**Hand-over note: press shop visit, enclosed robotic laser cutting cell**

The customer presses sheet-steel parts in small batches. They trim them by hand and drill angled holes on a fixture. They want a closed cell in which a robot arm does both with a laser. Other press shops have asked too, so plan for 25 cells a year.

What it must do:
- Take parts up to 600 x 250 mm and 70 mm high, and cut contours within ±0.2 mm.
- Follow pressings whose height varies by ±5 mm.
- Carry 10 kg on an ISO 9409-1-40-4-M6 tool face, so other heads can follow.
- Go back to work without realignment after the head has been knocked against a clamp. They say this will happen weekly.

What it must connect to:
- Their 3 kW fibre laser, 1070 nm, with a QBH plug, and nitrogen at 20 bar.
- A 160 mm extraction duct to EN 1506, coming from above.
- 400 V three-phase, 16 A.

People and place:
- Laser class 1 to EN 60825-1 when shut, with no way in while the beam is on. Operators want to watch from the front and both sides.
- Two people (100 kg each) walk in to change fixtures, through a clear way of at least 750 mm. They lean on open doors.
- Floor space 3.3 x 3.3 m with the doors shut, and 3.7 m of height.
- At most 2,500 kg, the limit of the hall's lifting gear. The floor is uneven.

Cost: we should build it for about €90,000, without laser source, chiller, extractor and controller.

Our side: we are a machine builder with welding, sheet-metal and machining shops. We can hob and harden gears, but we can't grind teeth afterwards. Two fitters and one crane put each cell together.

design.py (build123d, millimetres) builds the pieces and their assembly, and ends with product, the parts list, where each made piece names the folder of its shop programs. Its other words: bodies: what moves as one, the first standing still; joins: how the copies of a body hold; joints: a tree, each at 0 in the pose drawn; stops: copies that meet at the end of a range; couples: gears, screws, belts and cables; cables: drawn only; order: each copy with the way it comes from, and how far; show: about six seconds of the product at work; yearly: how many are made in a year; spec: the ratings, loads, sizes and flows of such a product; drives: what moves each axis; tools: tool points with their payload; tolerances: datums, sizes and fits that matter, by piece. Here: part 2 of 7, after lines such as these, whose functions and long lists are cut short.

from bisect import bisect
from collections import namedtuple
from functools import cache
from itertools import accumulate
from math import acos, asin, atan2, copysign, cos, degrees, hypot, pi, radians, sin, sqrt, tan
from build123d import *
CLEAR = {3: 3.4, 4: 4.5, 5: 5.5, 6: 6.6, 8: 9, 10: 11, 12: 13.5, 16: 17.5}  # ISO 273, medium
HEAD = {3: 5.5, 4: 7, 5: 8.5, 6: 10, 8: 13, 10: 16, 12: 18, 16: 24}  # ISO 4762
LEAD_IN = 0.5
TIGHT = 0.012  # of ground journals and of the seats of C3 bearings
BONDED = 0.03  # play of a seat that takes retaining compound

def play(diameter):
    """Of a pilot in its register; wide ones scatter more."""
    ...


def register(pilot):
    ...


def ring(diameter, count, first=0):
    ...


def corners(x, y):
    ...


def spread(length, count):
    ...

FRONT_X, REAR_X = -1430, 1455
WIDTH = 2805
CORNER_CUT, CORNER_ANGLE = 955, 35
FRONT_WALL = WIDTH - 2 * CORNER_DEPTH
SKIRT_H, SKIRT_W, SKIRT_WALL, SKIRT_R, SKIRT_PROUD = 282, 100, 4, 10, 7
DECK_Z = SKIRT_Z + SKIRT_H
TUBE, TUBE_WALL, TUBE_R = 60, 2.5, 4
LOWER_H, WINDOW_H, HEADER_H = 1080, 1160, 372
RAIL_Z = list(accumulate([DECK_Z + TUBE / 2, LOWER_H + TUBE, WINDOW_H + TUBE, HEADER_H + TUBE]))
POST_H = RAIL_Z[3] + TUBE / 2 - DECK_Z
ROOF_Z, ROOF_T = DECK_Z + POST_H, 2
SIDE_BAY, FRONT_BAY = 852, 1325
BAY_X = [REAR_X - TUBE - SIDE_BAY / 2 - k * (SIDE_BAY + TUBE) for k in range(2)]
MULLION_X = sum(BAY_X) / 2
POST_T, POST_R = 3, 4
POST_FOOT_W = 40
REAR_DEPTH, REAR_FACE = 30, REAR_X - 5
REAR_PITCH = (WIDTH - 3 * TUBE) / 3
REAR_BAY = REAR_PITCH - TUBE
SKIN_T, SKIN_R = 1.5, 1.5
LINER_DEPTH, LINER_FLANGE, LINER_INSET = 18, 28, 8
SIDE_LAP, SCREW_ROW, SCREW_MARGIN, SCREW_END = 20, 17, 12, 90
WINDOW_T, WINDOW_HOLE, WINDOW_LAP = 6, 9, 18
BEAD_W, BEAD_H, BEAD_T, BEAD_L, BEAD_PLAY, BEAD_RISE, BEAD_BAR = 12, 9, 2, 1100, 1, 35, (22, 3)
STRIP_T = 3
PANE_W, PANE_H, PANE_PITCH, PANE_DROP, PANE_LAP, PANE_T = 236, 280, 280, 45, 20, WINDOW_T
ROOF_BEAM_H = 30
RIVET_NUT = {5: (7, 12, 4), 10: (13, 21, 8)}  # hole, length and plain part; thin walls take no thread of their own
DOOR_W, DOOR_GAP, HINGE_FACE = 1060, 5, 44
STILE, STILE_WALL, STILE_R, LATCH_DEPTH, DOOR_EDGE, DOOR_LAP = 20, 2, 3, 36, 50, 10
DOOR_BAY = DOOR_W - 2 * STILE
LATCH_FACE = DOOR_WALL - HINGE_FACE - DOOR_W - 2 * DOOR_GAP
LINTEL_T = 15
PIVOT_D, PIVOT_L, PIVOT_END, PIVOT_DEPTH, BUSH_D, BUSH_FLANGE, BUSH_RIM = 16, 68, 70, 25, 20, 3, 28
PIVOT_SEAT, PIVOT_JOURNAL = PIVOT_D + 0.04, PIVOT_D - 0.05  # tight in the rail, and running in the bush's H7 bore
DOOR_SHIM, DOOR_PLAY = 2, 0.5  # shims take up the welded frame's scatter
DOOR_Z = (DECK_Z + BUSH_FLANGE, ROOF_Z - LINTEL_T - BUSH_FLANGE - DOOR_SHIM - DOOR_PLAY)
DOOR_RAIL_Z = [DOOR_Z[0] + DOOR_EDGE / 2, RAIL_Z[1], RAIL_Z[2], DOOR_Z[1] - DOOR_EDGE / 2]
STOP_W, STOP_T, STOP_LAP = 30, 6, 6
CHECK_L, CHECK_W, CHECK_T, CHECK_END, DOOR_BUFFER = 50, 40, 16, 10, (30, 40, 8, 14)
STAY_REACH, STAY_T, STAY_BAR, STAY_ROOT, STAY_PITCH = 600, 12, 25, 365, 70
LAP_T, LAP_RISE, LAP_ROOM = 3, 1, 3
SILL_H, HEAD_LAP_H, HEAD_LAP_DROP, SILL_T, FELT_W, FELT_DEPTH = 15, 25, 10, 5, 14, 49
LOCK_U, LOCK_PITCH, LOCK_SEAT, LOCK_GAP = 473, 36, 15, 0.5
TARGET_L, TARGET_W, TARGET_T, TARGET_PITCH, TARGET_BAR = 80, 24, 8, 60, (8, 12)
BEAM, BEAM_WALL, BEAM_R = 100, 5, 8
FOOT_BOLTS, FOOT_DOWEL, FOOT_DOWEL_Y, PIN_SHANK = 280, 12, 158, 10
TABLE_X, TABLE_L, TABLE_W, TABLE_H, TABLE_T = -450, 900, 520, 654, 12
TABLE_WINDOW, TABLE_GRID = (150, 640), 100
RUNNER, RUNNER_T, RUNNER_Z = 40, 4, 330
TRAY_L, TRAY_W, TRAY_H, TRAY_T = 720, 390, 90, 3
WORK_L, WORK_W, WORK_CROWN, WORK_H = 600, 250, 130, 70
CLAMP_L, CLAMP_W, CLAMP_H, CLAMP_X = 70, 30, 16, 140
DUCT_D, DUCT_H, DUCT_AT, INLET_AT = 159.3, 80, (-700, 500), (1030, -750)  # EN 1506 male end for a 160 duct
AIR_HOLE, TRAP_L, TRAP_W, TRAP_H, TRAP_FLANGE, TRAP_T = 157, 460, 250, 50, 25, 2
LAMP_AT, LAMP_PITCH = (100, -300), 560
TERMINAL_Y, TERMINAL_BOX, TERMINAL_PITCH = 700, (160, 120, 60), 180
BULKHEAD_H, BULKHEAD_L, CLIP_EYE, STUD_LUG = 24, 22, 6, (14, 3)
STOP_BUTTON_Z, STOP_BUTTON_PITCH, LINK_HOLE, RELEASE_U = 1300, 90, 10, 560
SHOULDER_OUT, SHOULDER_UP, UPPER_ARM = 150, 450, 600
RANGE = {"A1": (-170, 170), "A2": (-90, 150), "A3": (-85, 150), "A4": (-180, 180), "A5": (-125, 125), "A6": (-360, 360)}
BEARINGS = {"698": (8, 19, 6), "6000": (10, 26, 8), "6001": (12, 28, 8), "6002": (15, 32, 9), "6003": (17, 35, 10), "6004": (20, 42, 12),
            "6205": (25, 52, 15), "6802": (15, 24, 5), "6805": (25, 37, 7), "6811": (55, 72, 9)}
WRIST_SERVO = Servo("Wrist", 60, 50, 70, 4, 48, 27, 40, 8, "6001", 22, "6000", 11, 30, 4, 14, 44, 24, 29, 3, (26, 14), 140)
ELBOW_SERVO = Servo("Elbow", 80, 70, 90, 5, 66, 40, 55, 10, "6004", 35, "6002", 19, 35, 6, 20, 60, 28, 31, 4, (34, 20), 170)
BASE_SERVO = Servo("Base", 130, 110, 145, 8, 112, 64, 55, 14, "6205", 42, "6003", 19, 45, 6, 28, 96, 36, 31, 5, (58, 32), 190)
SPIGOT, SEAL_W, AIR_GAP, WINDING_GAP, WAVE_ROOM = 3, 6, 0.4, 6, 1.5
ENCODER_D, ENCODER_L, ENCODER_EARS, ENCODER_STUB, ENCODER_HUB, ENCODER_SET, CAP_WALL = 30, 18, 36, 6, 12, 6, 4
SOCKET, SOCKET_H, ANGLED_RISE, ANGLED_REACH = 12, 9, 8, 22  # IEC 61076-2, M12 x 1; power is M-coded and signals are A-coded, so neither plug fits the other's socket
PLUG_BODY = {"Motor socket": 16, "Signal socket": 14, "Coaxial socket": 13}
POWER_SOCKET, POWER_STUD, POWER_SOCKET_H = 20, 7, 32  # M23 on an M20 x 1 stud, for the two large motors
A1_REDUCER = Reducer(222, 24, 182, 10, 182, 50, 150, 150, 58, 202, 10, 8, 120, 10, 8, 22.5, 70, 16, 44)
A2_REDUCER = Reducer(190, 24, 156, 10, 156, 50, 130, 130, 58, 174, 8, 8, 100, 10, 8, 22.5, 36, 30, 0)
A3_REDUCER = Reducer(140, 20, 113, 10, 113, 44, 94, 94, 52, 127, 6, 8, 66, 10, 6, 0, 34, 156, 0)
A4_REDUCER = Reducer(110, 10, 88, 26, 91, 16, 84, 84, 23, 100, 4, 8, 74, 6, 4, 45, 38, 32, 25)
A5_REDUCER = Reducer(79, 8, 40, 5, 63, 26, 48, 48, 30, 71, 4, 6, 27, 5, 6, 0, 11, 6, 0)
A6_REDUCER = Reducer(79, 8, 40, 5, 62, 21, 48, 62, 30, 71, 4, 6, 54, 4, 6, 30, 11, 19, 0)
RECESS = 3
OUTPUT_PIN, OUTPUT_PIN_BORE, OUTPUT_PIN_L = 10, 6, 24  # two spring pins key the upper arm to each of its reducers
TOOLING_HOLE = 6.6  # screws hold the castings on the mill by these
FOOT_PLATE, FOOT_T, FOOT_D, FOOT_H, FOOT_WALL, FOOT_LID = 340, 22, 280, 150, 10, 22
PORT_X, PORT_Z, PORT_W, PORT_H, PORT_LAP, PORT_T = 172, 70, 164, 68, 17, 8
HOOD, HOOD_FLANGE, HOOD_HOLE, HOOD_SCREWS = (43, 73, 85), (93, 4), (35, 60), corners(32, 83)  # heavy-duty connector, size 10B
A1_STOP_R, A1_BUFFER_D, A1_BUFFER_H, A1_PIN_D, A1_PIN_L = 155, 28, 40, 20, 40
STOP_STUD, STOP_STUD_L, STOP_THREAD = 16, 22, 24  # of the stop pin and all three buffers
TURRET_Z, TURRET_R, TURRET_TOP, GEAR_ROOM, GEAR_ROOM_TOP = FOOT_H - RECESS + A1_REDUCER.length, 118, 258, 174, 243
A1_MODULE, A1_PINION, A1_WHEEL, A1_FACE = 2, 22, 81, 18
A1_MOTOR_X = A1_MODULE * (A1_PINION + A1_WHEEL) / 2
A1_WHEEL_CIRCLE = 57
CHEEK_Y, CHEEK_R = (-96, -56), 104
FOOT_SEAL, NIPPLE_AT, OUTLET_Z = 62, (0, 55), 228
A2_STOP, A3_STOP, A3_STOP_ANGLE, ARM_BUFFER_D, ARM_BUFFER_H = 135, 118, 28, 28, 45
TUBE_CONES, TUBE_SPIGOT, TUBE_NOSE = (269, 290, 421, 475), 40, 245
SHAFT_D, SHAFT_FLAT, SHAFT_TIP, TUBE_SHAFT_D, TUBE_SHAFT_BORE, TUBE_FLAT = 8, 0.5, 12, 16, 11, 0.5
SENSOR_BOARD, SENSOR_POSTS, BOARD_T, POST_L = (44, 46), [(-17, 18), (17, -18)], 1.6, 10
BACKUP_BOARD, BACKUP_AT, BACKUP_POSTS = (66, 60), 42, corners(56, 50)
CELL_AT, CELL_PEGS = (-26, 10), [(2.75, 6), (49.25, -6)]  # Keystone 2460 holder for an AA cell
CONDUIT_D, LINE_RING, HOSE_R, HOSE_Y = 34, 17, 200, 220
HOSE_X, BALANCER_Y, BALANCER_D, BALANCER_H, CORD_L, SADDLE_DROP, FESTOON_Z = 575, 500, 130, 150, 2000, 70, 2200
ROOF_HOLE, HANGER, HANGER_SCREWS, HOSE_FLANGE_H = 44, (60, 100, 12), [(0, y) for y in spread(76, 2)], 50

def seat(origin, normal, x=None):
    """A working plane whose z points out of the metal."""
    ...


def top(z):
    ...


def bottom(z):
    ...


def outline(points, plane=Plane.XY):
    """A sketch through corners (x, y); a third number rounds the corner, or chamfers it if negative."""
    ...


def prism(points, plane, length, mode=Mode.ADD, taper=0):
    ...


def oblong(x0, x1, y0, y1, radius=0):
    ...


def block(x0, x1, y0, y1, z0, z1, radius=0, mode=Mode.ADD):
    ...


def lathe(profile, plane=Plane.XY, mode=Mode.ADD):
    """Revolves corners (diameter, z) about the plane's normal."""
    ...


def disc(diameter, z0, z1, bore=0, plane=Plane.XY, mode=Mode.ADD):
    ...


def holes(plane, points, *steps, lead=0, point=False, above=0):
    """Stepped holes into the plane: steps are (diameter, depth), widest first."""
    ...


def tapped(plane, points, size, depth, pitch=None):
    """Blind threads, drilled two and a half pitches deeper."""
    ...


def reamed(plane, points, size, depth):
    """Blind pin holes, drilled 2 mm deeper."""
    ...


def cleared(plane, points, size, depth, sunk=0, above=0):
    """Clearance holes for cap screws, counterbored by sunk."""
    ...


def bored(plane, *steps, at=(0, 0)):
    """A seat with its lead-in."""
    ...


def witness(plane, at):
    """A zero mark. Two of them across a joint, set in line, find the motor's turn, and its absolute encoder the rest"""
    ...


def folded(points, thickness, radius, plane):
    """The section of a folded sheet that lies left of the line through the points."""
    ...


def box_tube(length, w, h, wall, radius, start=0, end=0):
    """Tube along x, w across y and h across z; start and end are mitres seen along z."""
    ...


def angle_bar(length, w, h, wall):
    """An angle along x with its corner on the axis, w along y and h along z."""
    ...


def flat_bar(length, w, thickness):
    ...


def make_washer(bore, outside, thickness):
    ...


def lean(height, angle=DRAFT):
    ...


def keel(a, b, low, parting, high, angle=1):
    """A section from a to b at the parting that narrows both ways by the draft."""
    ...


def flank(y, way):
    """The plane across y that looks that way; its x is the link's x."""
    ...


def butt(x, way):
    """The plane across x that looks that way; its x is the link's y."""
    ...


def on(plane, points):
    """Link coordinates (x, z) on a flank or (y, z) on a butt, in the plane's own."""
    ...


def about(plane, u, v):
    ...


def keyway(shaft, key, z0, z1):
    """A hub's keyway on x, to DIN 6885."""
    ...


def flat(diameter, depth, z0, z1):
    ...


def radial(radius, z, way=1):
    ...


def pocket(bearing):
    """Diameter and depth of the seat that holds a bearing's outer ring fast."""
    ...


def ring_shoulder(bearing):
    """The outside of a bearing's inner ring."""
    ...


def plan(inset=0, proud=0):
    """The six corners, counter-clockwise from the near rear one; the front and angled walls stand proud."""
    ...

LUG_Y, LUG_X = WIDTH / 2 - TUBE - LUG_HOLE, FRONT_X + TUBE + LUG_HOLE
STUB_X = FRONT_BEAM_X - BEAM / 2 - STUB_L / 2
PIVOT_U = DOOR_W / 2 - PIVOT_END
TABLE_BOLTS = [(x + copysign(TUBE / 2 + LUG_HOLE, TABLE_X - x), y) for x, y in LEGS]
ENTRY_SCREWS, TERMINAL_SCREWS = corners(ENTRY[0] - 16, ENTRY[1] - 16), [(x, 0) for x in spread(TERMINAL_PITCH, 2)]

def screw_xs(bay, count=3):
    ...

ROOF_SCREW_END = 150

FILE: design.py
ROOF_BEAM_L = REAR_FACE - REAR_DEPTH - FRONT_X - TUBE
ROOF_BEAM_X = FRONT_X + TUBE + ROOF_BEAM_L / 2
JOIST_L, JOIST_X = WIDTH / 2 - 1.5 * TUBE, (MULLION_X, -300)
LINTEL_L = DOOR_W + 2 * DOOR_GAP


def roof_xs(bay):
    return spread(bay - 2 * ROOF_SCREW_END, 2)


def rail(length, name=None, high=TUBE, deep=TUBE):
    with BuildPart() as tube:
        box_tube(length, high, deep, TUBE_WALL, TUBE_R)
        nut_holes(name, TUBE_WALL)
    return tube.part


def make_side_edge_rail():
    return rail(SIDE_BAY, "Side edge rail")


def make_side_mid_rail():
    return rail(SIDE_BAY, "Side mid rail")


def make_front_edge_rail():
    return rail(FRONT_BAY, "Front edge rail")


def make_front_mid_rail():
    return rail(FRONT_BAY, "Front mid rail")


def make_rear_rail():
    return rail(REAR_BAY, "Rear rail", deep=REAR_DEPTH)


def make_rear_stile():
    return rail(POST_H, "Rear stile", deep=REAR_DEPTH)


def make_rear_mullion():
    return rail(POST_H, "Rear mullion", deep=REAR_DEPTH)


def make_post():
    return rail(POST_H)


BUTTON_X = STOP_BUTTON_Z - DECK_Z - POST_H / 2


def make_button_post():
    """The far mullion carries an emergency stop on each side."""
    with BuildPart() as tube:
        add(rail(POST_H, "Button post"))
        holes(top(TUBE / 2), [(BUTTON_X, 0)], (LINK_HOLE, TUBE))
    return tube.part


def make_roof_beam():
    return rail(ROOF_BEAM_L, "Roof beam", deep=ROOF_BEAM_H)


def make_roof_joist():
    return rail(JOIST_L, deep=ROOF_BEAM_H)


def post_section(first, second, turn, short=0):
    """The outer line of a corner post: a return, a face along x up to the corner, the next face and its return."""
    way, inward = Vector(cos(radians(turn)), sin(radians(turn))), Vector(-sin(radians(turn)), cos(radians(turn)))
    end, tip = way * second, way * second + inward * (TUBE - short)
    return [(-first, TUBE), (-first, 0), (0, 0), (end.X, end.Y), (tip.X, tip.Y)]


SIDE_POST = post_section(BAY_X[1] - SIDE_BAY / 2 - FRONT_X - CORNER_CUT, HINGE_FACE, CORNER_ANGLE, LAP_ROOM)
FRONT_POST = post_section(LATCH_FACE, (FRONT_WALL - FRONT_BAY) / 2, 90 - CORNER_ANGLE)


def corner_post(section):
    with BuildPart() as post:
        extrude(folded(section, POST_T, POST_R, Plane.XY), POST_H / 2, both=True)
    return post.part


def make_side_corner_post():
    return corner_post(SIDE_POST)


def make_post_foot():
    """It shuts a side corner post at the bottom, so that no light leaves over the base's rounded edge; the door's heel passes behind it"""
    with BuildPart() as plate:
        with BuildSketch() as inside:
            Polygon(*SIDE_POST, align=None)
            offset(amount=-POST_T, kind=Kind.INTERSECTION)
            fillet(inside.vertices(), POST_R)
        extrude(amount=POST_T)
        block(SIDE_POST[0][0], HINGE_FACE, POST_FOOT_W, 2 * TUBE, 0, POST_T, mode=Mode.SUBTRACT)
    return plate.part


def make_front_corner_post():
    return corner_post(FRONT_POST)


def make_lintel():
    with BuildPart() as bar:
        block(-LINTEL_L / 2, LINTEL_L / 2, -LINTEL_T / 2, LINTEL_T / 2, -TUBE / 2, TUBE / 2)
        holes(seat((0, LINTEL_T / 2, PIVOT_DEPTH - TUBE / 2), (0, 1, 0)), [(PIVOT_U, 0)], (BUSH_D, LINTEL_T))
    return bar.part


def make_pivot_bush():
    with BuildPart() as bush:
        lathe([(PIVOT_D, -12), (BUSH_D + 0.04, -12, -0.5), (BUSH_D + 0.04, 0), (BUSH_RIM, 0), (BUSH_RIM, BUSH_FLANGE), (PIVOT_D, BUSH_FLANGE)])
    return bush.part


def make_pivot_pin():
    """Each is pressed through its rail from the middle of the leaf; only its thinner end reaches the bush."""
    with BuildPart() as pin:
        lathe([(0, -PIVOT_L), (PIVOT_JOURNAL, -PIVOT_L, -1.5), (PIVOT_JOURNAL, -DOOR_EDGE), (PIVOT_SEAT, -DOOR_EDGE), (PIVOT_SEAT, 0), (19, 0), (19, 2.5, -0.5), (0, 2.5)])
    return pin.part


def make_pivot_shim():
    with BuildPart() as shim:
        disc(BUSH_RIM, 0, DOOR_SHIM, PIVOT_D + 0.2)
    return shim.part


# ================================================================ infill
Panel = namedtuple("Panel", "width span z xs more", defaults=[()])  # span: between its two rows of screws


def panel(bay, lap, low, high, count=3):
    return Panel(bay + 2 * lap, high - low, (low + high) / 2, screw_xs(bay, count))


TIERS = [(a + SCREW_ROW, b - SCREW_ROW) for a, b in zip(RAIL_Z, RAIL_Z[1:])]
DOOR_TIERS = [(DOOR_RAIL_Z[0], TIERS[0][1]), TIERS[1], (TIERS[2][0], DOOR_RAIL_Z[3])]
LAPS = (SIDE_LAP, WINDOW_LAP, SIDE_LAP)
SIDE_LOWER, SIDE_WINDOW, SIDE_HEADER = (panel(SIDE_BAY, lap, *tier) for lap, tier in zip(LAPS, TIERS))
FRONT_LOWER, FRONT_WINDOW, FRONT_HEADER = (panel(FRONT_BAY, lap, *tier) for lap, tier in zip(LAPS, TIERS))
DOOR_LOWER, DOOR_WINDOW, DOOR_HEADER = (panel(DOOR_BAY, DOOR_LAP, *tier) for tier in DOOR_TIERS)
STAY_XS = spread(2 * STAY_PITCH, 2)  # a door's edge rails have two more screws, for the stay
DOOR_LOWER, DOOR_HEADER = (p._replace(more=[(x, way * p.span / 2) for x in STAY_XS]) for p, way in ((DOOR_LOWER, -1), (DOOR_HEADER, 1)))
REAR_PANEL = Panel(POST_H - 2 * (TUBE - SIDE_LAP), REAR_PITCH - 2 * SCREW_ROW, DECK_Z + POST_H / 2, screw_xs(POST_H, 4))
PANE_Y = LOWER_H / 2 - PANE_DROP - PANE_H / 2
PANE_XS = spread(PANE_PITCH, 2)
PANE_HOLES = corners(PANE_W - 40, PANE_H + PANE_LAP)
PANE_SCREWS = [(middle + x, PANE_Y + y) for middle in PANE_XS for x, y in PANE_HOLES]
RELEASE_SCREWS = [(x, STOP_BUTTON_Z - FRONT_LOWER.z + y) for x, y in corners(2 * RELEASE_U, STOP_BUTTON_PITCH)]


def panel_screws(p):
    return [*((x, y) for x in p.xs for y in spread(p.span, 2)), *p.more]


def pane_openings(z0, z1):
    for x in PANE_XS:
        block(x - PANE_W / 2, x + PANE_W / 2, PANE_Y - PANE_H / 2, PANE_Y + PANE_H / 2, z0, z1, 2, Mode.SUBTRACT)


def flat_panel(p, thickness=SKIN_T, hole=CLEAR[5] + 1, panes=False):
    with BuildPart() as sheet:
        block(-p.width / 2, p.width / 2, -p.span / 2 - SCREW_MARGIN, p.span / 2 + SCREW_MARGIN, 0, thickness, 2)
        holes(top(thickness), panel_screws(p), (hole, thickness))
        if panes:
            pane_openings(0, thickness)
    return sheet.part


def liner_sections(p):
    """The two sections of an inner skin: a hat between the rails, and the returns that close its ends."""
    edge, half = p.span / 2 + SCREW_MARGIN, p.width / 2 - LINER_INSET
    web, crown = edge - LINER_FLANGE + SKIN_T + SKIN_R, LINER_DEPTH - SKIN_T
    hat = [(-edge, 0), (-web, 0), (-web, crown), (web, crown), (web, 0), (edge, 0)]
    ends = [(SKIN_T - half, 1), (SKIN_T - half, crown), (half - SKIN_T, crown), (half - SKIN_T, 1)]
    return hat, ends


def liner(p, panes=None):
    """One with panes gives its name, for its rivet nuts."""
    hat, ends = liner_sections(p)
    with BuildPart() as sheet:
        extrude(folded(hat, SKIN_T, SKIN_R, Plane.YZ), ends[2][0] - SKIN_R - SKIN_T, both=True)
        extrude(folded(ends, SKIN_T, SKIN_R, Plane.XZ), hat[3][0] - SKIN_R - SKIN_T, both=True)
        holes(top(SKIN_T), panel_screws(p), (CLEAR[5] + 1, SKIN_T))
        if panes:
            pane_openings(0, LINER_DEPTH)
            nut_holes(panes, SKIN_T)
    return sheet.part


def window(p):
    """Laser filter sheet, OD 6 at 1030 to 1080 nm, held on all four edges; it can grow under its strips and beads."""
    return flat_panel(p, WINDOW_T, WINDOW_HOLE)


def strip(p):
    with BuildPart() as bar:
        block(-p.width / 2, p.width / 2, -SCREW_MARGIN, SCREW_MARGIN, 0, STRIP_T, 2)
        cleared(top(STRIP_T), [(x, 0) for x in p.xs], 5, STRIP_T)
    return bar.part


def make_glazing_bead():
    """Welded to a post or stile, it makes the channel that holds a window's upright edge."""
    return angle_bar(BEAD_L, BEAD_W, BEAD_H, BEAD_T)


def make_bead_bar():
    """It gives an open corner post a face for the window and its bead."""
    return flat_bar(BEAD_L, *BEAD_BAR)


def make_side_lower_skin():
    return flat_panel(SIDE_LOWER)


def make_side_header_skin():
    return flat_panel(SIDE_HEADER)


def make_front_lower_skin():
    return flat_panel(FRONT_LOWER, panes=True)


def make_front_header_skin():
    return flat_panel(FRONT_HEADER)


def make_door_lower_skin():
    return flat_panel(DOOR_LOWER)


def make_door_header_skin():
    return flat_panel(DOOR_HEADER)


def make_rear_skin():
    return flat_panel(REAR_PANEL)


def make_side_lower_liner():
    return liner(SIDE_LOWER)


def make_side_pane_skin():
    return flat_panel(SIDE_LOWER, panes=True)


def make_side_pane_liner():
    return liner(SIDE_LOWER, panes="Side pane liner")


def make_side_header_liner():
    return liner(SIDE_HEADER)


def make_front_lower_liner():
    return liner(FRONT_LOWER, panes="Front lower liner")


def make_front_header_liner():
    return liner(FRONT_HEADER)


def make_door_lower_liner():
    return liner(DOOR_LOWER)


def make_door_header_liner():
    return liner(DOOR_HEADER)


def make_side_window():
    return window(SIDE_WINDOW)


def make_front_window():
    return window(FRONT_WINDOW)


def make_door_window():
    return window(DOOR_WINDOW)


def make_side_strip():
    return strip(SIDE_WINDOW)


def make_front_strip():
    return strip(FRONT_WINDOW)


def make_door_strip():
    return strip(DOOR_WINDOW)


def make_small_pane():
    with BuildPart() as pane:
        block(-PANE_W / 2 - PANE_LAP, PANE_W / 2 + PANE_LAP, -PANE_H / 2 - PANE_LAP, PANE_H / 2 + PANE_LAP, 0, PANE_T, 3)
        holes(top(PANE_T), PANE_HOLES, (CLEAR[5] + 1, PANE_T))
    return pane.part


def make_pane_frame():
    half = PANE_XS[1] + PANE_W / 2 + PANE_LAP
    with BuildPart() as frame:
        block(-half, half, PANE_Y - PANE_H / 2 - PANE_LAP, PANE_Y + PANE_H / 2 + PANE_LAP, 0, STRIP_T, 5)
        pane_openings(0, STRIP_T)
        cleared(top(STRIP_T), PANE_SCREWS, 5, STRIP_T)
    return frame.part


# ================================================================ doors and roof
STILE_L = DOOR_Z[1] - DOOR_Z[0]
STOP_L = POST_H - LAP_RISE - 5
STOP_U = DOOR_W / 2 - STOP_LAP + STOP_W / 2


def make_door_edge_rail():
    with BuildPart() as tube:
        add(rail(DOOR_BAY, "Door edge rail", DOOR_EDGE))
        holes(seat((0, DOOR_EDGE / 2, PIVOT_DEPTH - TUBE / 2), (0, 1, 0)), [(PIVOT_U, 0)], (PIVOT_D, DOOR_EDGE))
    return tube.part


def make_door_mid_rail():
    return rail(DOOR_BAY, "Door mid rail")


def stile(deep):
    with BuildPart() as tube:
        box_tube(STILE_L, STILE, deep, STILE_WALL, STILE_R)
    return tube.part


def make_pivot_stile():
    return stile(TUBE)


def make_latch_stile():
    return stile(LATCH_DEPTH)


def make_door_stop():
    with BuildPart() as bar:
        block(-STOP_L / 2, STOP_L / 2, -STOP_W / 2, STOP_W / 2, 0, STOP_T)
        holes(top(STOP_T), [(RAIL_Z[1] - DECK_Z - LAP_RISE - STOP_L / 2 + x, 0) for x in spread(LOCK_PITCH, 2)], (5, STOP_T))
    return bar.part


LAP_L = POST_H - LINTEL_T - 2 * LAP_RISE
SILL_ENDS = (STOP_LAP + 1 - DOOR_W / 2, PIVOT_U - (TUBE - PIVOT_DEPTH) - 4)
SILL_L, SILL_U = SILL_ENDS[1] - SILL_ENDS[0], sum(SILL_ENDS) / 2
DOOR_SLITS = {"Sill felt": DOOR_Z[0] - DECK_Z, "Head felt": ROOF_Z - LINTEL_T - DOOR_Z[1]}


def make_light_lap():
    """It covers the gap at the pivot, as the door stop covers the one at the lock."""
    return flat_bar(LAP_L, STOP_W, LAP_T)


def make_door_sill():
    """Sill and head lap stand behind the slits under and over the leaf, as far as its heel allows."""
    return flat_bar(SILL_L, SILL_H, SILL_T)


def make_head_lap():
    return flat_bar(SILL_L, HEAD_LAP_H, SILL_T)


def make_door_felt(name):
    """It fills a slit from end to end of the leaf, and is drawn as pressed"""
    return flat_bar(DOOR_W, FELT_W, DOOR_SLITS[name])


def make_door_check():
    """It hangs behind the head lap and carries the buffer; x runs up from the buffer's stud."""
    with BuildPart() as bar:
        block(-CHECK_END, CHECK_L - CHECK_END, -CHECK_W / 2, CHECK_W / 2, 0, CHECK_T)
        holes(top(CHECK_T), [(0, 0)], (DOOR_BUFFER[2], CHECK_T))
    return bar.part


STAY_US = [DOOR_HEADER.xs[2], DOOR_HEADER.xs[1], *STAY_XS]
STAY_FOOT, STAY_STRIKE = TUBE + 2 * SKIN_T - PIVOT_DEPTH, TUBE + SILL_T + CHECK_T + DOOR_BUFFER[1] - PIVOT_DEPTH


def make_door_stay():
    """It swings under the roof with the leaf, and its tip meets the buffer when the door stands square. From the pivot, x runs to the lock and y into the cell."""
    back, end, tip = STAY_FOOT + STAY_BAR, PIVOT_U + STAY_PITCH + 15, -STAY_STRIKE
    with BuildPart() as stay:
        prism([(0, STAY_FOOT, 3), (end, STAY_FOOT, 3), (end, back, 3), (STAY_ROOT, back, 30), (tip, STAY_REACH - 25, 10), (tip, STAY_REACH + 20, 3), (tip - 30, STAY_REACH + 20, 10), (0, back, 30)], Plane.XY, STAY_T)
        prism([(STAY_BAR, back, 6), (STAY_ROOT - 35, back, 10), (tip + 14, STAY_REACH - 78, 6)], Plane.XY, STAY_T, Mode.SUBTRACT)
        cleared(flank(back, 1), on(flank(back, 1), [(PIVOT_U - u, STAY_T / 2) for u in STAY_US]), 5, STAY_BAR)
    return stay.part


TARGET_SCREWS, LOCK_SCREWS = [(x, 0) for x in spread(TARGET_PITCH, 2)], [(0, y) for y in spread(LOCK_PITCH, 2)]
LOCK_FACE = TARGET_BAR[1] + TARGET_T + LOCK_GAP - STOP_T
LOCK_REACH = STOP_U - LOCK_U + TARGET_L / 2


def make_target_bar():
    wide, high = TARGET_BAR
    with BuildPart() as bar:
        block(-TARGET_L / 2, TARGET_L / 2, -wide / 2, wide / 2, 0, high)
        holes(top(high), TARGET_SCREWS, (4, high))
    return bar.part


def make_guard_lock():
    """It stands on the door stop and reaches over the target on the door's rail."""
    with BuildPart() as lock:
        section = [(-9, 0), (9, 0), (9, LOCK_FACE + LOCK_SEAT, 3), (-LOCK_REACH, LOCK_FACE + LOCK_SEAT, 3), (-LOCK_REACH, LOCK_FACE), (-9, LOCK_FACE)]
        extrude(outline(section, Plane.XZ), LOCK_PITCH / 2 + 9, both=True)
        cleared(top(LOCK_FACE + LOCK_SEAT), LOCK_SCREWS, 5, LOCK_FACE + LOCK_SEAT, LOCK_FACE)
    return lock.part


def make_lock_target():
    """Its face floats, and the magnet draws it across the gap."""
    with BuildPart() as target:
        block(-TARGET_L / 2, TARGET_L / 2, -TARGET_W / 2, TARGET_W / 2, 0, TARGET_T, 3)
        cleared(top(TARGET_T), TARGET_SCREWS, 4, TARGET_T, 4)
    return target.part


def make_stop_button():
    with BuildPart() as box:
        block(-9, 9, -54, 54, 0, 24, 3)
        block(-20, 20, -32, 32, 22, 52, 6)
        lathe([(0, 52), (22, 52), (22, 62), (40, 62), (40, 74, 6), (0, 74)])
        cleared(top(24), [(0, y) for y in spread(STOP_BUTTON_PITCH, 2)], 5, 24, 8)
    return box.part


def roof_screws(side):
    walls = [(bay + x, WIDTH / 2 - TUBE / 2) for bay in BAY_X for x in roof_xs(SIDE_BAY)] + [(FRONT_X + TUBE / 2, roof_xs(FRONT_BAY)[1])]
    rear = [(REAR_FACE - REAR_DEPTH / 2, y) for bay in (0, REAR_PITCH) for x in roof_xs(REAR_BAY) if (y := bay + x) > 0]
    return [(x, side * y) for x, y in walls + rear + [(ROOF_BEAM_X + x, SCREW_ROW) for x in screw_xs(ROOF_BEAM_L, 4)]]


LAMP_SCREWS = [(LAMP_AT[0] + x, LAMP_AT[1]) for x in spread(LAMP_PITCH, 2)]
HANGERS = {"Hose flange": (HOSE_X, BALANCER_Y + 3 * HOSE_R), "Hose balancer": (HOSE_X, BALANCER_Y)}
HANGER_HOLES = [(x + u, y + v) for x, y in HANGERS.values() for u, v in HANGER_SCREWS]
DUCT_FLANGE, DUCT_SCREWS = 210, ring(188, 4, 45)
TRAP_SECTION = [(way * x, y) for way in (-1, 1) for x, y in [(TRAP_W / 2, 0), (TRAP_W / 2, TRAP_H), (TRAP_W / 2 + TRAP_FLANGE, TRAP_H)][::way]]


def roof(side):
    edge = plan(2)
    with BuildPart() as sheet:
        prism([(x, side * y, 2) for x, y in [(edge[1][0], 0.5), *edge[1:4], (edge[3][0], 0.5)]], Plane.XY, ROOF_T)
        holes(top(ROOF_T), roof_screws(side), (CLEAR[5] + 1, ROOF_T))
        if side > 0:
            holes(top(ROOF_T), [DUCT_AT], (AIR_HOLE, ROOF_T))
            holes(top(ROOF_T), [HANGERS["Hose flange"]], (ROOF_HOLE, ROOF_T))
            cleared(top(ROOF_T), HANGER_HOLES, 5, ROOF_T)
            nut_holes("Far roof", ROOF_T)
        else:
            cleared(top(ROOF_T), LAMP_SCREWS, 5, ROOF_T)
    return sheet.part


def make_near_roof():
    return roof(-1)


def make_far_roof():
    return roof(1)


def make_fume_spigot():
    """Its collar stands on the roof, and the extractor's 160 mm duct is clamped over it."""
    with BuildPart() as spigot:
        lathe([(AIR_HOLE, 0), (DUCT_FLANGE, 0), (DUCT_FLANGE, 1), (DUCT_D, 1), (DUCT_D, DUCT_H), (AIR_HOLE, DUCT_H)])
        cleared(top(1), DUCT_SCREWS, 5, 1)
    return spigot.part


def make_light_trap():
    """Open at both ends, it hides an air hole from the beam: the inlet in the deck, or the outlet in the roof."""
    with BuildPart() as trap:
        extrude(folded(TRAP_SECTION, TRAP_T, TRAP_T, Plane.XY), TRAP_L / 2, both=True)
    return trap.part


def make_lamp():
    with BuildPart() as lamp:
        extrude(outline([(-35, 0), (35, 0), (35, -45, 20), (-35, -45, 20)], Plane.YZ), LAMP_PITCH / 2 + 40, both=True)
        holes(top(0), [(x, 0) for x in spread(LAMP_PITCH, 2)], (5, 12))
    return lamp.part


# ================================================================ table
LEG_H = TABLE_H - TABLE_T
TABLE_Z = DECK_Z + TABLE_H
GRID_HOLES = [(x, y) for x in (-CLAMP_X - 60, -CLAMP_X, CLAMP_X, CLAMP_X + 60) for y in spread(6 * TABLE_GRID, 7)]
CLAMPS = corners(2 * CLAMP_X, 4 * TABLE_GRID)
WORK_SECTION = [(-WORK_W / 2, 0), (-WORK_CROWN / 2 - 20, 0), (-WORK_CROWN / 2, WORK_H), (WORK_CROWN / 2, WORK_H), (WORK_CROWN / 2 + 20, 0), (WORK_W / 2, 0)]


def make_table_leg():
    return rail(LEG_H)


def make_long_apron():
    return rail(TABLE_L - 2 * TUBE)


def make_short_apron():
    return rail(TABLE_W - 2 * TUBE)


def make_table_top():
    with BuildPart() as plate:
        block(-TABLE_W / 2 - 15, TABLE_W / 2 + 15, -TABLE_L / 2 - 15, TABLE_L / 2 + 15, 0, TABLE_T, 15)
        block(-TABLE_WINDOW[0] / 2, TABLE_WINDOW[0] / 2, -TABLE_WINDOW[1] / 2, TABLE_WINDOW[1] / 2, 0, TABLE_T, 20, Mode.SUBTRACT)
        holes(top(TABLE_T), [p for p in GRID_HOLES if abs(p[0]) == CLAMP_X], (8, TABLE_T))
    return plate.part


def make_tray_runner():
    return angle_bar(TABLE_L, RUNNER, RUNNER, RUNNER_T)


def tray_sections():
    return [[(-half, TRAY_H), (-half, 0), (half, 0), (half, TRAY_H)] for half in (TRAY_W / 2, TRAY_L / 2)]


def make_scrap_tray():
    across, along = tray_sections()
    with BuildPart() as tray:
        extrude(folded(across, TRAY_T, TRAY_T, Plane.YZ), TRAY_L / 2 - 3 * TRAY_T, both=True)
        extrude(folded(along, TRAY_T, TRAY_T, Plane.XZ), TRAY_W / 2 - 3 * TRAY_T, both=True)
    return tray.part


def make_workpiece():
    with BuildPart() as work:
        extrude(folded(WORK_SECTION, SKIN_T, 2 * SKIN_R, Plane.XZ), WORK_L / 2, both=True)
    return work.part

def make_strap_clamp():
    """Its nose bears on the work's flange and its heel on the table."""
    with BuildPart() as clamp:
        block(-CLAMP_L / 2, CLAMP_L / 2, -CLAMP_W / 2, CLAMP_W / 2, 0, CLAMP_H, 5)
        block(-CLAMP_L, CLAMP_L / 2 - 12, -CLAMP_W, CLAMP_W, 0, SKIN_T, mode=Mode.SUBTRACT)
        cleared(top(CLAMP_H), [(0, 0)], 8, CLAMP_H)
    return clamp.part


# ================================================================ where the rivet nuts sit, in their pieces
def nut_seats(z, points, size=5, way=1):
    return [(size, seat((x, y, way * z), (0, 0, way))) for x, y in points]


def panel_seats(length, rows, deep=TUBE, count=3, ways=(1,)):
    return [spot for way in ways for spot in nut_seats(deep / 2, [(x, y) for x in screw_xs(length, count) for y in rows], way=way)]


def roof_seats(length):
    """In a bottom rail these holes stay open, and drain it."""
    return [(5, seat((x, TUBE / 2, 0), (0, 1, 0))) for x in roof_xs(length)]


ONE_ROW, TWO_ROWS = [-SCREW_ROW], [-SCREW_ROW, SCREW_ROW]
NUT_SEATS = {
    "Side edge rail": panel_seats(SIDE_BAY, ONE_ROW) + roof_seats(SIDE_BAY), "Side mid rail": panel_seats(SIDE_BAY, TWO_ROWS),
    "Front edge rail": panel_seats(FRONT_BAY, ONE_ROW) + roof_seats(FRONT_BAY), "Front mid rail": panel_seats(FRONT_BAY, TWO_ROWS),
    "Door edge rail": panel_seats(DOOR_BAY, [0]) + nut_seats(TUBE / 2, [(x, 0) for x in STAY_XS]), "Door mid rail": panel_seats(DOOR_BAY, TWO_ROWS),
    "Rear stile": panel_seats(POST_H, ONE_ROW, REAR_DEPTH, 4, (1, -1)), "Rear mullion": panel_seats(POST_H, TWO_ROWS, REAR_DEPTH, 4, (1, -1)),
    "Rear rail": roof_seats(REAR_BAY), "Roof beam": panel_seats(ROOF_BEAM_L, TWO_ROWS, ROOF_BEAM_H, 4),
    "Button post": [spot for way in (1, -1) for spot in nut_seats(TUBE / 2, [(BUTTON_X + x, 0) for x in spread(STOP_BUTTON_PITCH, 2)], way=way)],
    "Side pane liner": nut_seats(LINER_DEPTH, PANE_SCREWS), "Front lower liner": nut_seats(LINER_DEPTH, PANE_SCREWS + RELEASE_SCREWS), "Far roof": nut_seats(ROOF_T, [(DUCT_AT[0] + x, DUCT_AT[1] + y) for x, y in DUCT_SCREWS]),
    "Cross beam": nut_seats(BEAM / 2, [(-LUG_Y, 0), (LUG_Y, 0)], 10), "Stub beam": nut_seats(BEAM / 2, [(LUG_X - STUB_X, 0)], 10),
    "Table beam": nut_seats(BEAM / 2, [(x - TABLE_X, 0) for x, _ in TABLE_BOLTS[:2]], 10), "Rear skirt": [(5, seat((TERMINAL_Y + x, -SKIRT_W / 2, 0), (0, -1, 0))) for x, _ in TERMINAL_SCREWS],
}


def nut_holes(name, wall):
    for size, plane in NUT_SEATS.get(name, []):
        holes(plane, [(0, 0)], (RIVET_NUT[size][0], wall))


# ================================================================ servo motors: the shaft points up from the mounting face
Levels = namedtuple("Levels", "bearing joint stator brake wall rear back end")


def levels(s):
    """Behind the front bearing, front joint, end of the windings, both faces of the brake, rear joint, back of the rear shield, end of the cap."""
    bearing = -4 - BEARINGS[s.front][2]
    stator = bearing - WINDING_GAP - s.stack - 2 * s.coil
    wall = stator - 2 - s.brake_l
    back = wall - BEARINGS[s.rear][2] - 4
    return Levels(bearing, bearing + SPIGOT, stator, stator - 2, wall, wall - SPIGOT, back, back - s.cap_l)


def ties(s):
    a, b = s.tie_at
    return [(a, b), (-b, a), (-a, -b), (b, -a)]


def tie_way(s):
    """Wide enough for the scatter of an extrusion."""
    return round(1.4 * s.tie, 1)


def servo_outline(s):
    """A square whose corners are cut back for the mounting screws and their key."""
    half, radius = s.size / 2, HEAD[s.bolt] / 2 + 1.7
    notch = s.circle / 2 * sqrt(0.5) - radius
    quarter = [(half, notch, 1.5), (notch, notch, radius), (notch, half, 1.5)]
    return [(x * c - y * d, x * d + y * c, r) for c, d in ((1, 0), (0, 1), (-1, 0), (0, -1)) for x, y, r in quarter]


def brake_screws(s):
    return ring(s.brake - 7, 2, 90)


def keeper_screws(s):
    """Their washers clamp the front bearing's outer ring, which locates the rotor."""
    return ring(BEARINGS[s.front][1] + 6.4, 3, 90)


def brake_seat(s):
    """Counterbore that leaves 8.5 to 10 mm under the heads of the brake's screws."""
    return max(3.5, BEARINGS[s.rear][2] - 6)


def socket_planes(s):
    z = levels(s)
    return radial(s.size / 2, z.stator - 4), radial(s.size / 2, (z.back + z.end + CAP_WALL) / 2)


def front_shield(s):
    z = levels(s)
    with BuildPart() as shield:
        block(-s.size / 2, s.size / 2, -s.size / 2, s.size / 2, z.joint, 0, s.bolt)
        lathe([(0, 0), (s.pilot - 0.02, 0), (s.pilot - 0.02, SPIGOT, -LEAD_IN), (0, SPIGOT)])
        lathe([(0, z.joint), (s.stator - play(s.stator), z.joint), (s.stator - play(s.stator), z.bearing, -LEAD_IN), (0, z.bearing)])
        bored(bottom(z.bearing), pocket(s.front))
        tapped(bottom(z.bearing), keeper_screws(s), 3, 6)
        bored(top(SPIGOT), (s.seal, 2 * SPIGOT + 2))
        cleared(top(0), ring(s.circle, 4, 45), s.bolt, -z.joint)
        holes(top(0), ties(s), (s.tie, -z.joint))
    return shield.part


def stator_housing(s):
    z = levels(s)
    with BuildPart() as housing:
        prism(servo_outline(s), top(z.rear), z.joint - z.rear)
        bored(top(z.joint), (s.stator, z.joint - z.rear))
        bored(bottom(z.rear), (s.stator, 1))
        holes(top(z.joint), ties(s), (tie_way(s), z.joint - z.rear))
        holes(socket_planes(s)[0], [(0, 0)], (POWER_SOCKET if s is BASE_SERVO else SOCKET, (s.size - s.stator) / 2 + 2))
    return housing.part


def rear_shield(s):
    z, (_, outside, width) = levels(s), BEARINGS[s.rear]
    with BuildPart() as shield:
        prism(servo_outline(s), top(z.back), z.rear - z.back)
        lathe([(0, z.rear), (s.stator - play(s.stator), z.rear), (s.stator - play(s.stator), z.wall, -LEAD_IN), (0, z.wall)])
        bored(top(z.wall), (outside, width + WAVE_ROOM), (outside - 5, z.wall - z.back))
        cleared(top(z.rear), ties(s), s.tie, z.rear - z.back)
        cleared(bottom(z.back), brake_screws(s), 3, z.wall - z.back, brake_seat(s))
        tapped(bottom(z.back), ring(encoder_circle(s), 2), 3, 7)
    return shield.part


def encoder_circle(s):
    return max(ENCODER_EARS, BEARINGS[s.rear][1] + 8)


def encoder_cap(s):
    z, room = levels(s), min(s.stator - 2, s.size - 14)
    with BuildPart() as cap:
        prism(servo_outline(s), top(z.end), s.cap_l)
        holes(top(z.back), [(0, 0)], (room, s.cap_l - CAP_WALL))
        cleared(top(z.back), ties(s), s.tie, s.cap_l)
        holes(socket_planes(s)[1], [(0, 0)], (SOCKET, (s.size - room) / 2 + 2))
    return cap.part


def shaft_steps(s):
    """Diameters under the rotor and under the brake's hub."""
    return int(ring_shoulder(s.front)) - 2, BEARINGS[s.rear][0] + 4


def key_span(s):
    return s.end_l - 2.5 - s.key_l, s.end_l - 2.5


def journal(bearing):
    """Ground to m5."""
    bore = BEARINGS[bearing][0]
    return bore + (TIGHT if bore > 12 else 0.01)


def rotor_shaft(s):
    z, (body, hub), width = levels(s), shaft_steps(s), BEARINGS[s.rear][2]
    front, rear, body, hub, stub, tail = journal(s.front), journal(s.rear), body - BONDED, hub - BONDED, ENCODER_STUB - 0.02, z.back - ENCODER_L + 4
    with BuildPart() as shaft:
        lathe([(0, s.end_l), (s.end - 0.02, s.end_l, -LEAD_IN), (s.end - 0.02, SPIGOT + 1), (front, SPIGOT + 1, -0.3), (front, z.bearing), (body, z.bearing, -0.3), (body, z.brake, -0.3),
               (hub, z.brake), (hub, z.wall, -0.3), (rear, z.wall), (rear, z.wall - width - 1, -0.3), (stub, z.wall - width - 1), (stub, tail, -0.3), (0, tail)])
        extrude(key_outline(s, s.end / 2 - 0.6 * s.key), s.key, dir=(1, 0, 0), mode=Mode.SUBTRACT)
        flat(round(hub), 1, z.wall, z.brake - 2)
    return shaft.part


def key_outline(s, x):
    with BuildSketch(seat((x, 0, sum(key_span(s)) / 2), (1, 0, 0), (0, 0, 1))) as sketch:
        SlotOverall(s.key_l, s.key)
    return sketch.sketch


def make_key(s):
    with BuildPart() as key:
        extrude(key_outline(s, s.end / 2 - 0.6 * s.key), s.key, dir=(1, 0, 0))
    return key.part


def make_stator(s):
    """Laminations with twelve slots between the end windings."""
    z, bore = levels(s), s.rotor + 2 * AIR_GAP
    a, b = z.stator + s.coil, z.stator + s.coil + s.stack
    with BuildPart() as stator:
        lathe([(bore, a), (bore + 4, a), (bore + 4, z.stator, 2), (s.stator - 5, z.stator, 2), (s.stator - 5, a), (s.stator - 2 * BONDED, a),
               (s.stator - 2 * BONDED, b), (s.stator - 5, b), (s.stator - 5, b + s.coil, 2), (bore + 4, b + s.coil, 2), (bore + 4, b), (bore, b)])
        holes(top(b), ring(bore + 0.6, 12, 15), (2, s.stack))
    return stator.part


def make_magnet_rotor(s):
    a = levels(s).stator + s.coil
    with BuildPart() as rotor:
        disc(s.rotor, a, a + s.stack, shaft_steps(s)[0])
        holes(top(a + s.stack), ring(s.rotor, 10), (1.5, s.stack))
    return rotor.part


def make_brake(s):
    z, hub = levels(s), shaft_steps(s)[1] + 8
    with BuildPart() as brake:
        disc(s.brake, z.wall, z.brake, BEARINGS[s.rear][1] - 3)
        disc(s.brake - 2, z.wall + 3, z.brake - 1, hub)
        disc(s.brake - 12, z.brake - 7.2, z.brake - 3.8, mode=Mode.SUBTRACT)
        holes(bottom(z.wall), brake_screws(s), (3, 10))
    return brake.part


def make_brake_disc(s):
    z, bore = levels(s), shaft_steps(s)[1]
    with BuildPart() as hub:
        disc(bore + 7, z.brake - 12, z.brake - 2, bore)
        disc(s.brake - 13, z.brake - 7, z.brake - 4, bore + 2)
        block(bore / 2 - 1, bore / 2 + 1, -4.5, 4.5, z.brake - 12, z.brake - 2)
    return hub.part


def make_encoder(s):
    z, ears = levels(s), encoder_circle(s)
    with BuildPart() as encoder:
        disc(ENCODER_D - 2, z.back - ENCODER_L, z.back)
        block(-ears / 2 - 3.5, ears / 2 + 3.5, -4, 4, z.back - 3, z.back, 3)
        holes(top(z.back), [(0, 0)], (ENCODER_HUB + 1.5, 8.5), (ENCODER_STUB + 1, ENCODER_L - 3))
        holes(about(flank(ENCODER_D / 2, 1), 0, z.back - ENCODER_SET), [(0, 0)], (4, ENCODER_D / 2))
        disc(ENCODER_D - 6, z.back - 11.5, z.back - 8.5, mode=Mode.SUBTRACT)
        cleared(top(z.back), ring(ears, 2), 3, 3)
    return encoder.part


def make_code_disc(s):
    back = levels(s).back
    with BuildPart() as wheel:
        lathe([(ENCODER_STUB, back - 3), (ENCODER_HUB, back - 3), (ENCODER_HUB, back - 9), (ENCODER_D - 7, back - 9), (ENCODER_D - 7, back - 11), (ENCODER_STUB, back - 11)])
        holes(radial(ENCODER_HUB / 2, back - ENCODER_SET), [(0, 0)], (3, ENCODER_HUB / 2 - 1))
    return wheel.part


def make_lip_seal(shaft, bore):
    """ISO 6194, with its back on z = 0; the lip, which grips the shaft, is drawn just clear of it"""
    lip, rim = shaft + 0.1, bore + 0.2
    with BuildPart() as seal:
        lathe([(lip, 0), (rim, 0), (rim, -SEAL_W), (rim - 2.5, -SEAL_W), (rim - 2.5, -2), (lip + 2.5, -2), (lip + 2.5, 1 - SEAL_W), (lip, 1 - SEAL_W)])
    return seal.part


def make_shaft_seal(s):
    return make_lip_seal(BEARINGS[s.front][0], s.seal)


def make_wave_spring(s):
    """It preloads the bearings through the rear one's outer ring; drawn as a ring of its fitted height"""
    outside = BEARINGS[s.rear][1]
    return make_washer(outside - 5, outside - 0.4, WAVE_ROOM)


def make_power_socket():
    """A keyed M23 panel socket with the cable's plug in it; its insert is drawn solid"""
    with BuildPart() as socket:
        lathe([(0, -POWER_STUD), (POWER_SOCKET, -POWER_STUD, -0.5), (POWER_SOCKET, 0), (23, 0), (23, 8), (27, 8), (27, 24, 2), (18, POWER_SOCKET_H), (0, POWER_SOCKET_H)])
        prism(ring(29, 6, 30), top(0), 4)
    return socket.part


def make_socket(name):
    """A panel socket with the cable's plug in it, without its contacts and keys"""
    body = PLUG_BODY[name]
    with BuildPart() as socket:
        lathe([(7, -5), (SOCKET, -5, -0.5), (SOCKET, 0), (body, 0), (body, SOCKET_H, 2), (7, SOCKET_H)])
        prism(ring(body + 3, 6, 30), top(0), 3)
        holes(top(SOCKET_H), [(0, 0)], (8.5, SOCKET_H + 5))
    return socket.part


def make_angled_socket():
    """Its cable leaves along y, toward the motor's flange."""
    with BuildPart() as socket:
        lathe([(0, -5), (SOCKET, -5, -0.5), (SOCKET, 0), (15, 0), (15, 14, 3), (0, 14)])
        lathe([(0, 0), (11, 0), (11, ANGLED_REACH, 2), (0, ANGLED_REACH)], about(flank(0, 1), 0, ANGLED_RISE))
    return socket.part


def make_encoder_plug():
    with BuildPart() as plug:
        lathe([(5.2, -18), (13, -18, 3), (15, -2), (20, -2, 2), (20, 14, 4), (9, 18), (5.2, 18)])
    return plug.part


def make_wrist_front_shield():
    return front_shield(WRIST_SERVO)


def make_wrist_stator_housing():
    return stator_housing(WRIST_SERVO)


def make_wrist_rear_shield():
    return rear_shield(WRIST_SERVO)


def make_wrist_encoder_cap():
    return encoder_cap(WRIST_SERVO)


def make_wrist_rotor_shaft():
    return rotor_shaft(WRIST_SERVO)


def make_elbow_front_shield():
    return front_shield(ELBOW_SERVO)


def make_elbow_stator_housing():
    return stator_housing(ELBOW_SERVO)


def make_elbow_rear_shield():
    return rear_shield(ELBOW_SERVO)


def make_elbow_encoder_cap():
    return encoder_cap(ELBOW_SERVO)


def make_elbow_rotor_shaft():
    return rotor_shaft(ELBOW_SERVO)


def make_base_front_shield():
    return front_shield(BASE_SERVO)


def make_base_stator_housing():
    return stator_housing(BASE_SERVO)


def make_base_rear_shield():
    return rear_shield(BASE_SERVO)


def make_base_encoder_cap():
    return encoder_cap(BASE_SERVO)


def make_base_rotor_shaft():
    return rotor_shaft(BASE_SERVO)


# ================================================================ reducers: case, output and input, without their teeth
def case_bolts(r):
    return ring(r.circle, r.bolts, 22.5 * (r in (A1_REDUCER, A2_REDUCER, A4_REDUCER)) + 30 * (r in (A5_REDUCER, A6_REDUCER)))


def output_bolts(r):
    return ring(r.out_circle, r.out_bolts, r.out_first)


def output_pins(r):
    return ring(r.out_circle, 2, r.out_first + 180 / r.out_bolts)


def output_depth(r):
    return 2 * r.out_bolt if r.out == r.core else r.length - r.nose_l - 0.5


def race(r):
    """Outside, start and end of the output's main bearing."""
    return r.core + (r.nose - r.core) / 2.5, 0.3 * r.nose_l, 0.75 * r.nose_l


def make_reducer_case(r):
    d, a, b = race(r)
    with BuildPart() as case:
        lathe([(r.sleeve + 0.2, -r.pilot_l), (r.pilot - 0.02, -r.pilot_l, -LEAD_IN), (r.pilot - 0.02, 0), (r.flange, 0), (r.flange, r.flange_t), (r.nose - 0.02, r.flange_t), (r.nose - 0.02, r.nose_l, -LEAD_IN),
               (r.core + 0.2, r.nose_l), (r.core + 0.2, b), (d + 0.2, b), (d + 0.2, a), (r.core + 0.2, a), (r.core + 0.2, 2), (r.sleeve + 0.2, 2)])
        cleared(top(r.flange_t), case_bolts(r), r.bolt, r.flange_t)
    return case.part


def make_reducer_output(r):
    d, a, b = race(r)
    rim = [(r.core, r.nose_l + 0.5), (r.out - 0.02, r.nose_l + 0.5)] if r.out > r.core else []
    with BuildPart() as output:
        lathe([(0, 2.1), (r.core, 2.1), (r.core, a + 0.1), (d, a + 0.1), (d, b - 0.1), (r.core, b - 0.1), *rim, (r.out - 0.02 * bool(rim), r.length, -LEAD_IN), (0, r.length)])
        holes(bottom(2.1), [(0, 0)], (r.sleeve + 8.2, 5.1), (r.sleeve + 0.2, 0.5 * r.length))
        if r.hollow:
            holes(top(r.length), [(0, 0)], (max(r.hollow, TUBE_SPIGOT), r.length))
        holes(top(r.length), output_bolts(r), (r.out_bolt, output_depth(r)))
        if r in (A2_REDUCER, A3_REDUCER):
            holes(top(r.length), output_pins(r), (OUTPUT_PIN, OUTPUT_PIN_L / 2))
    return output.part


def make_reducer_input(r, servo=None, reach=0):
    """A sleeve keyed for a motor's shaft, a hollow hub, or a stub shaft that reaches so far back."""
    with BuildPart() as sleeve:
        lathe([(r.hollow, -r.back), (r.sleeve, -r.back, -LEAD_IN), (r.sleeve, 2.1), (r.sleeve + 8, 2.1), (r.sleeve + 8, 7.1), (r.sleeve, 7.1), (r.sleeve, 0.5 * r.length), (r.hollow, 0.5 * r.length)])
        if servo:
            bored(bottom(-r.back), (servo.end, servo.end_l))
            keyway(servo.end, servo.key, -r.back, servo.end_l - r.back)
        elif reach:
            lathe([(0, -reach), (SHAFT_D, -reach, -LEAD_IN), (SHAFT_D, -r.back), (0, -r.back)])
            flat(SHAFT_D, SHAFT_FLAT, -reach, -r.back - 1)
        elif r is A1_REDUCER:
            holes(bottom(-r.back), ring(A1_WHEEL_CIRCLE, 6), (5, 12))
        else:
            block(r.hollow / 2 - 1, r.hollow / 2 + 1, -6, 6, -r.back, 0)
    return sleeve.part


# ================================================================ castings: each is an outer body with its machining stock, less the room that its core leaves
STOCK = 3


def cast(outer, room):
    add(outer)
    add(room, mode=Mode.SUBTRACT)


def faced(plane, points=None, height=20):
    """Takes the stock off a face, within an outline or all over."""
    prism(points or corners(2000, 2000), plane, height, Mode.SUBTRACT)


# ---------------------------------------------------------------- foot
PORT = about(butt(PORT_X, 1), 0, PORT_Z)
PORT_SCREWS = corners(PORT_W + PORT_LAP, PORT_H + PORT_LAP)
PORT_SOCKETS = [(-58, 0), (-16, 0)]
POWER_SCREWS = [(PORT_SOCKETS[0][0] + x, y) for x, y in HOOD_SCREWS]
FOOT_TOOLING = corners(FOOT_BOLTS - 70, FOOT_BOLTS + 30)


@cache
def foot_outer():
    high, half = FOOT_H + STOCK, FOOT_PLATE / 2
    with BuildPart() as body:
        prism(oblong(-half, half, -half, half, 30), top(-STOCK), FOOT_T + STOCK, taper=2)
        lathe([(0, 0), (FOOT_D + 30, 0), (FOOT_D + 28, FOOT_T), (FOOT_D + 6, FOOT_T, 10), (FOOT_D - 4, high, 10), (0, high)])
        prism(oblong(70, PORT_X + STOCK + 2, -PORT_W / 2 - 22, PORT_W / 2 + 22, 6), top(-STOCK), PORT_Z + PORT_H / 2 + 25, taper=1)
        lathe([(0, -STOCK), (54, -STOCK), (46, high, 3), (0, high)], top(0).shift_origin((-A1_STOP_R, 0, 0)))
    return body.part


@cache
def foot_room():
    inside = FOOT_D - 2 * FOOT_WALL
    with BuildPart() as room:
        lathe([(0, -40), (inside + 8, -40), (inside - 4, FOOT_H - FOOT_LID, 10), (56, FOOT_H - FOOT_LID), (54, FOOT_H + STOCK), (0, FOOT_H + STOCK)])
        prism(oblong(80, PORT_X - 12, -PORT_W / 2 - 8, PORT_W / 2 + 8, 10), top(-40), PORT_Z + PORT_H / 2 + 46, taper=1)
    return room.part


def make_foot():
    r = A1_REDUCER
    with BuildPart() as foot:
        cast(foot_outer(), foot_room())
        faced(bottom(0))
        faced(top(FOOT_H))
        faced(PORT)
        bored(top(FOOT_H), (register(r.out), RECESS))
        bored(top(FOOT_H - RECESS), (FOOT_SEAL, SEAL_W))
        cleared(bottom(FOOT_H - FOOT_LID), output_bolts(r), r.out_bolt, FOOT_LID, 2)
        cleared(top(FOOT_T), corners(FOOT_BOLTS, FOOT_BOLTS), 16, FOOT_T, 2)
        reamed(bottom(0), [(0, -FOOT_DOWEL_Y), (0, FOOT_DOWEL_Y)], FOOT_DOWEL + 0.05, 12)
        holes(top(FOOT_T), FOOT_TOOLING, (TOOLING_HOLE, FOOT_T))
        tapped(top(FOOT_H), [(-A1_STOP_R, 0)], STOP_STUD, STOP_THREAD)
        witness(top(FOOT_H), (0, TURRET_R + 8))
        prism(oblong(-PORT_W / 2, PORT_W / 2, -PORT_H / 2, PORT_H / 2, 9), PORT, -16, Mode.SUBTRACT)
        tapped(PORT, PORT_SCREWS, 5, 8)
    return foot.part


BACKUP_HOLES = [(BACKUP_AT + x, y) for x, y in BACKUP_POSTS]


def make_connector_plate():
    with BuildPart() as plate:
        block(-PORT_W / 2 - PORT_LAP, PORT_W / 2 + PORT_LAP, -PORT_H / 2 - PORT_LAP, PORT_H / 2 + PORT_LAP, 0, PORT_T, 6)
        cleared(top(PORT_T), PORT_SCREWS, 5, PORT_T)
        prism([(PORT_SOCKETS[0][0] + x, y, 2) for x, y in corners(*HOOD_HOLE)], Plane.XY, PORT_T, Mode.SUBTRACT)
        holes(top(PORT_T), POWER_SCREWS, (4, PORT_T))
        holes(top(PORT_T), PORT_SOCKETS[1:], (20, PORT_T))
        holes(top(PORT_T), BACKUP_HOLES, (3, PORT_T))
    return plate.part


def make_power_connector():
    """A panel housing with its inserts, and the trunk's hood latched on it."""
    (w, h, high), (length, thickness) = HOOD, HOOD_FLANGE
    with BuildPart() as connector:
        block(-w / 2, w / 2, -length / 2, length / 2, 0, thickness, 4)
        block(-w / 2, w / 2, -h / 2, h / 2, thickness, high - 15, 6)
        lathe([(0, high - 15), (36, high - 15), (36, high, 3), (0, high)])
        prism([(x, y, 2) for x, y in corners(HOOD_HOLE[0] - 1, HOOD_HOLE[1] - 3)], bottom(0), BULKHEAD_L)
        cleared(top(thickness), HOOD_SCREWS, 4, thickness)
    return connector.part


def board(size, posts):
    with BuildPart() as laminate:
        block(-size[0] / 2, size[0] / 2, -size[1] / 2, size[1] / 2, 0, BOARD_T, 2)
        holes(top(BOARD_T), posts, (3.2, BOARD_T))
    return laminate.part


def make_backup_board():
    with BuildPart() as laminate:
        add(board(BACKUP_BOARD, BACKUP_POSTS))
        holes(top(BOARD_T), [(CELL_AT[0] + x, CELL_AT[1] + y) for x, y in CELL_PEGS], (2.6, BOARD_T))
    return laminate.part


def make_board_post():
    with BuildPart() as post:
        prism(ring(6, 6), Plane.XY, POST_L)
        disc(3, -4, 0)
        holes(top(POST_L), [(0, 0)], (3, 6))
    return post.part


# ---------------------------------------------------------------- turret
SHOULDER_FACE, SHOULDER_BACK = (about(flank(y, way), -SHOULDER_OUT, SHOULDER_UP) for y, way in zip(CHEEK_Y, (-1, 1)))
A2_STOP_AT = (A2_STOP * sin(radians(sum(RANGE["A2"]) / 2)), -A2_STOP * cos(radians(sum(RANGE["A2"]) / 2)))
MOTOR_PAD = top(TURRET_TOP).shift_origin((A1_MOTOR_X, 0, TURRET_TOP))
GREASE_OUTLET = about(flank(2 - TURRET_R, -1), 0, OUTLET_Z)
PAD_EDGE = A1_MOTOR_X - BASE_SERVO.size / 2 - 4
TURRET_TOOLING = [ring(A1_REDUCER.circle, 8)[k] for k in (2, 3, 4)]
PINION_ROOM, CHEEK_FACED = A1_MODULE * (A1_PINION + 2) + 6, (312, SHOULDER_UP - BASE_SERVO.size / 2 - 5)


@cache
def turret_outer():
    low, high, x = TURRET_Z - STOCK, SHOULDER_UP + CHEEK_R, -SHOULDER_OUT
    half = BASE_SERVO.size / 2 + 7
    with BuildPart() as body:
        lathe([(0, low), (2 * TURRET_R + 2, low), (2 * TURRET_R - 2, TURRET_TOP - 4, 14), (0, TURRET_TOP - 4)])
        prism(oblong(-40, A1_MOTOR_X + half, -half, half, 16), top(low), TURRET_TOP + STOCK - low, taper=2)
        with BuildPart(mode=Mode.PRIVATE) as cheek:
            with BuildSketch(Plane.XZ):
                with BuildLine():
                    arch = CenterArc((x, SHOULDER_UP), CHEEK_R, 18, 160)
                    Polyline(arch @ 1, ((arch @ 1).X - lean((arch @ 1).Y - low, 2), low), (30, low), arch @ 0)
                make_face()
            extrude(amount=120)
            prism(keel(CHEEK_Y[0] - 9, CHEEK_Y[1] + 9, low - 1, low, high + 1), butt(-400, 1), 600, Mode.INTERSECT)
        add(cheek.part)
        with BuildPart(mode=Mode.PRIVATE) as rib:
            prism([(CHEEK_Y[1], low + 30), (66, low + 30), (64, TURRET_TOP), (CHEEK_Y[1], CHEEK_FACED[1] - 25)], butt(-100, 1), 60)
            prism(keel(-86, -66, low, low + 1, high, 1.5), flank(100, -1), 200, Mode.INTERSECT)
        add(rib.part)
    return body.part
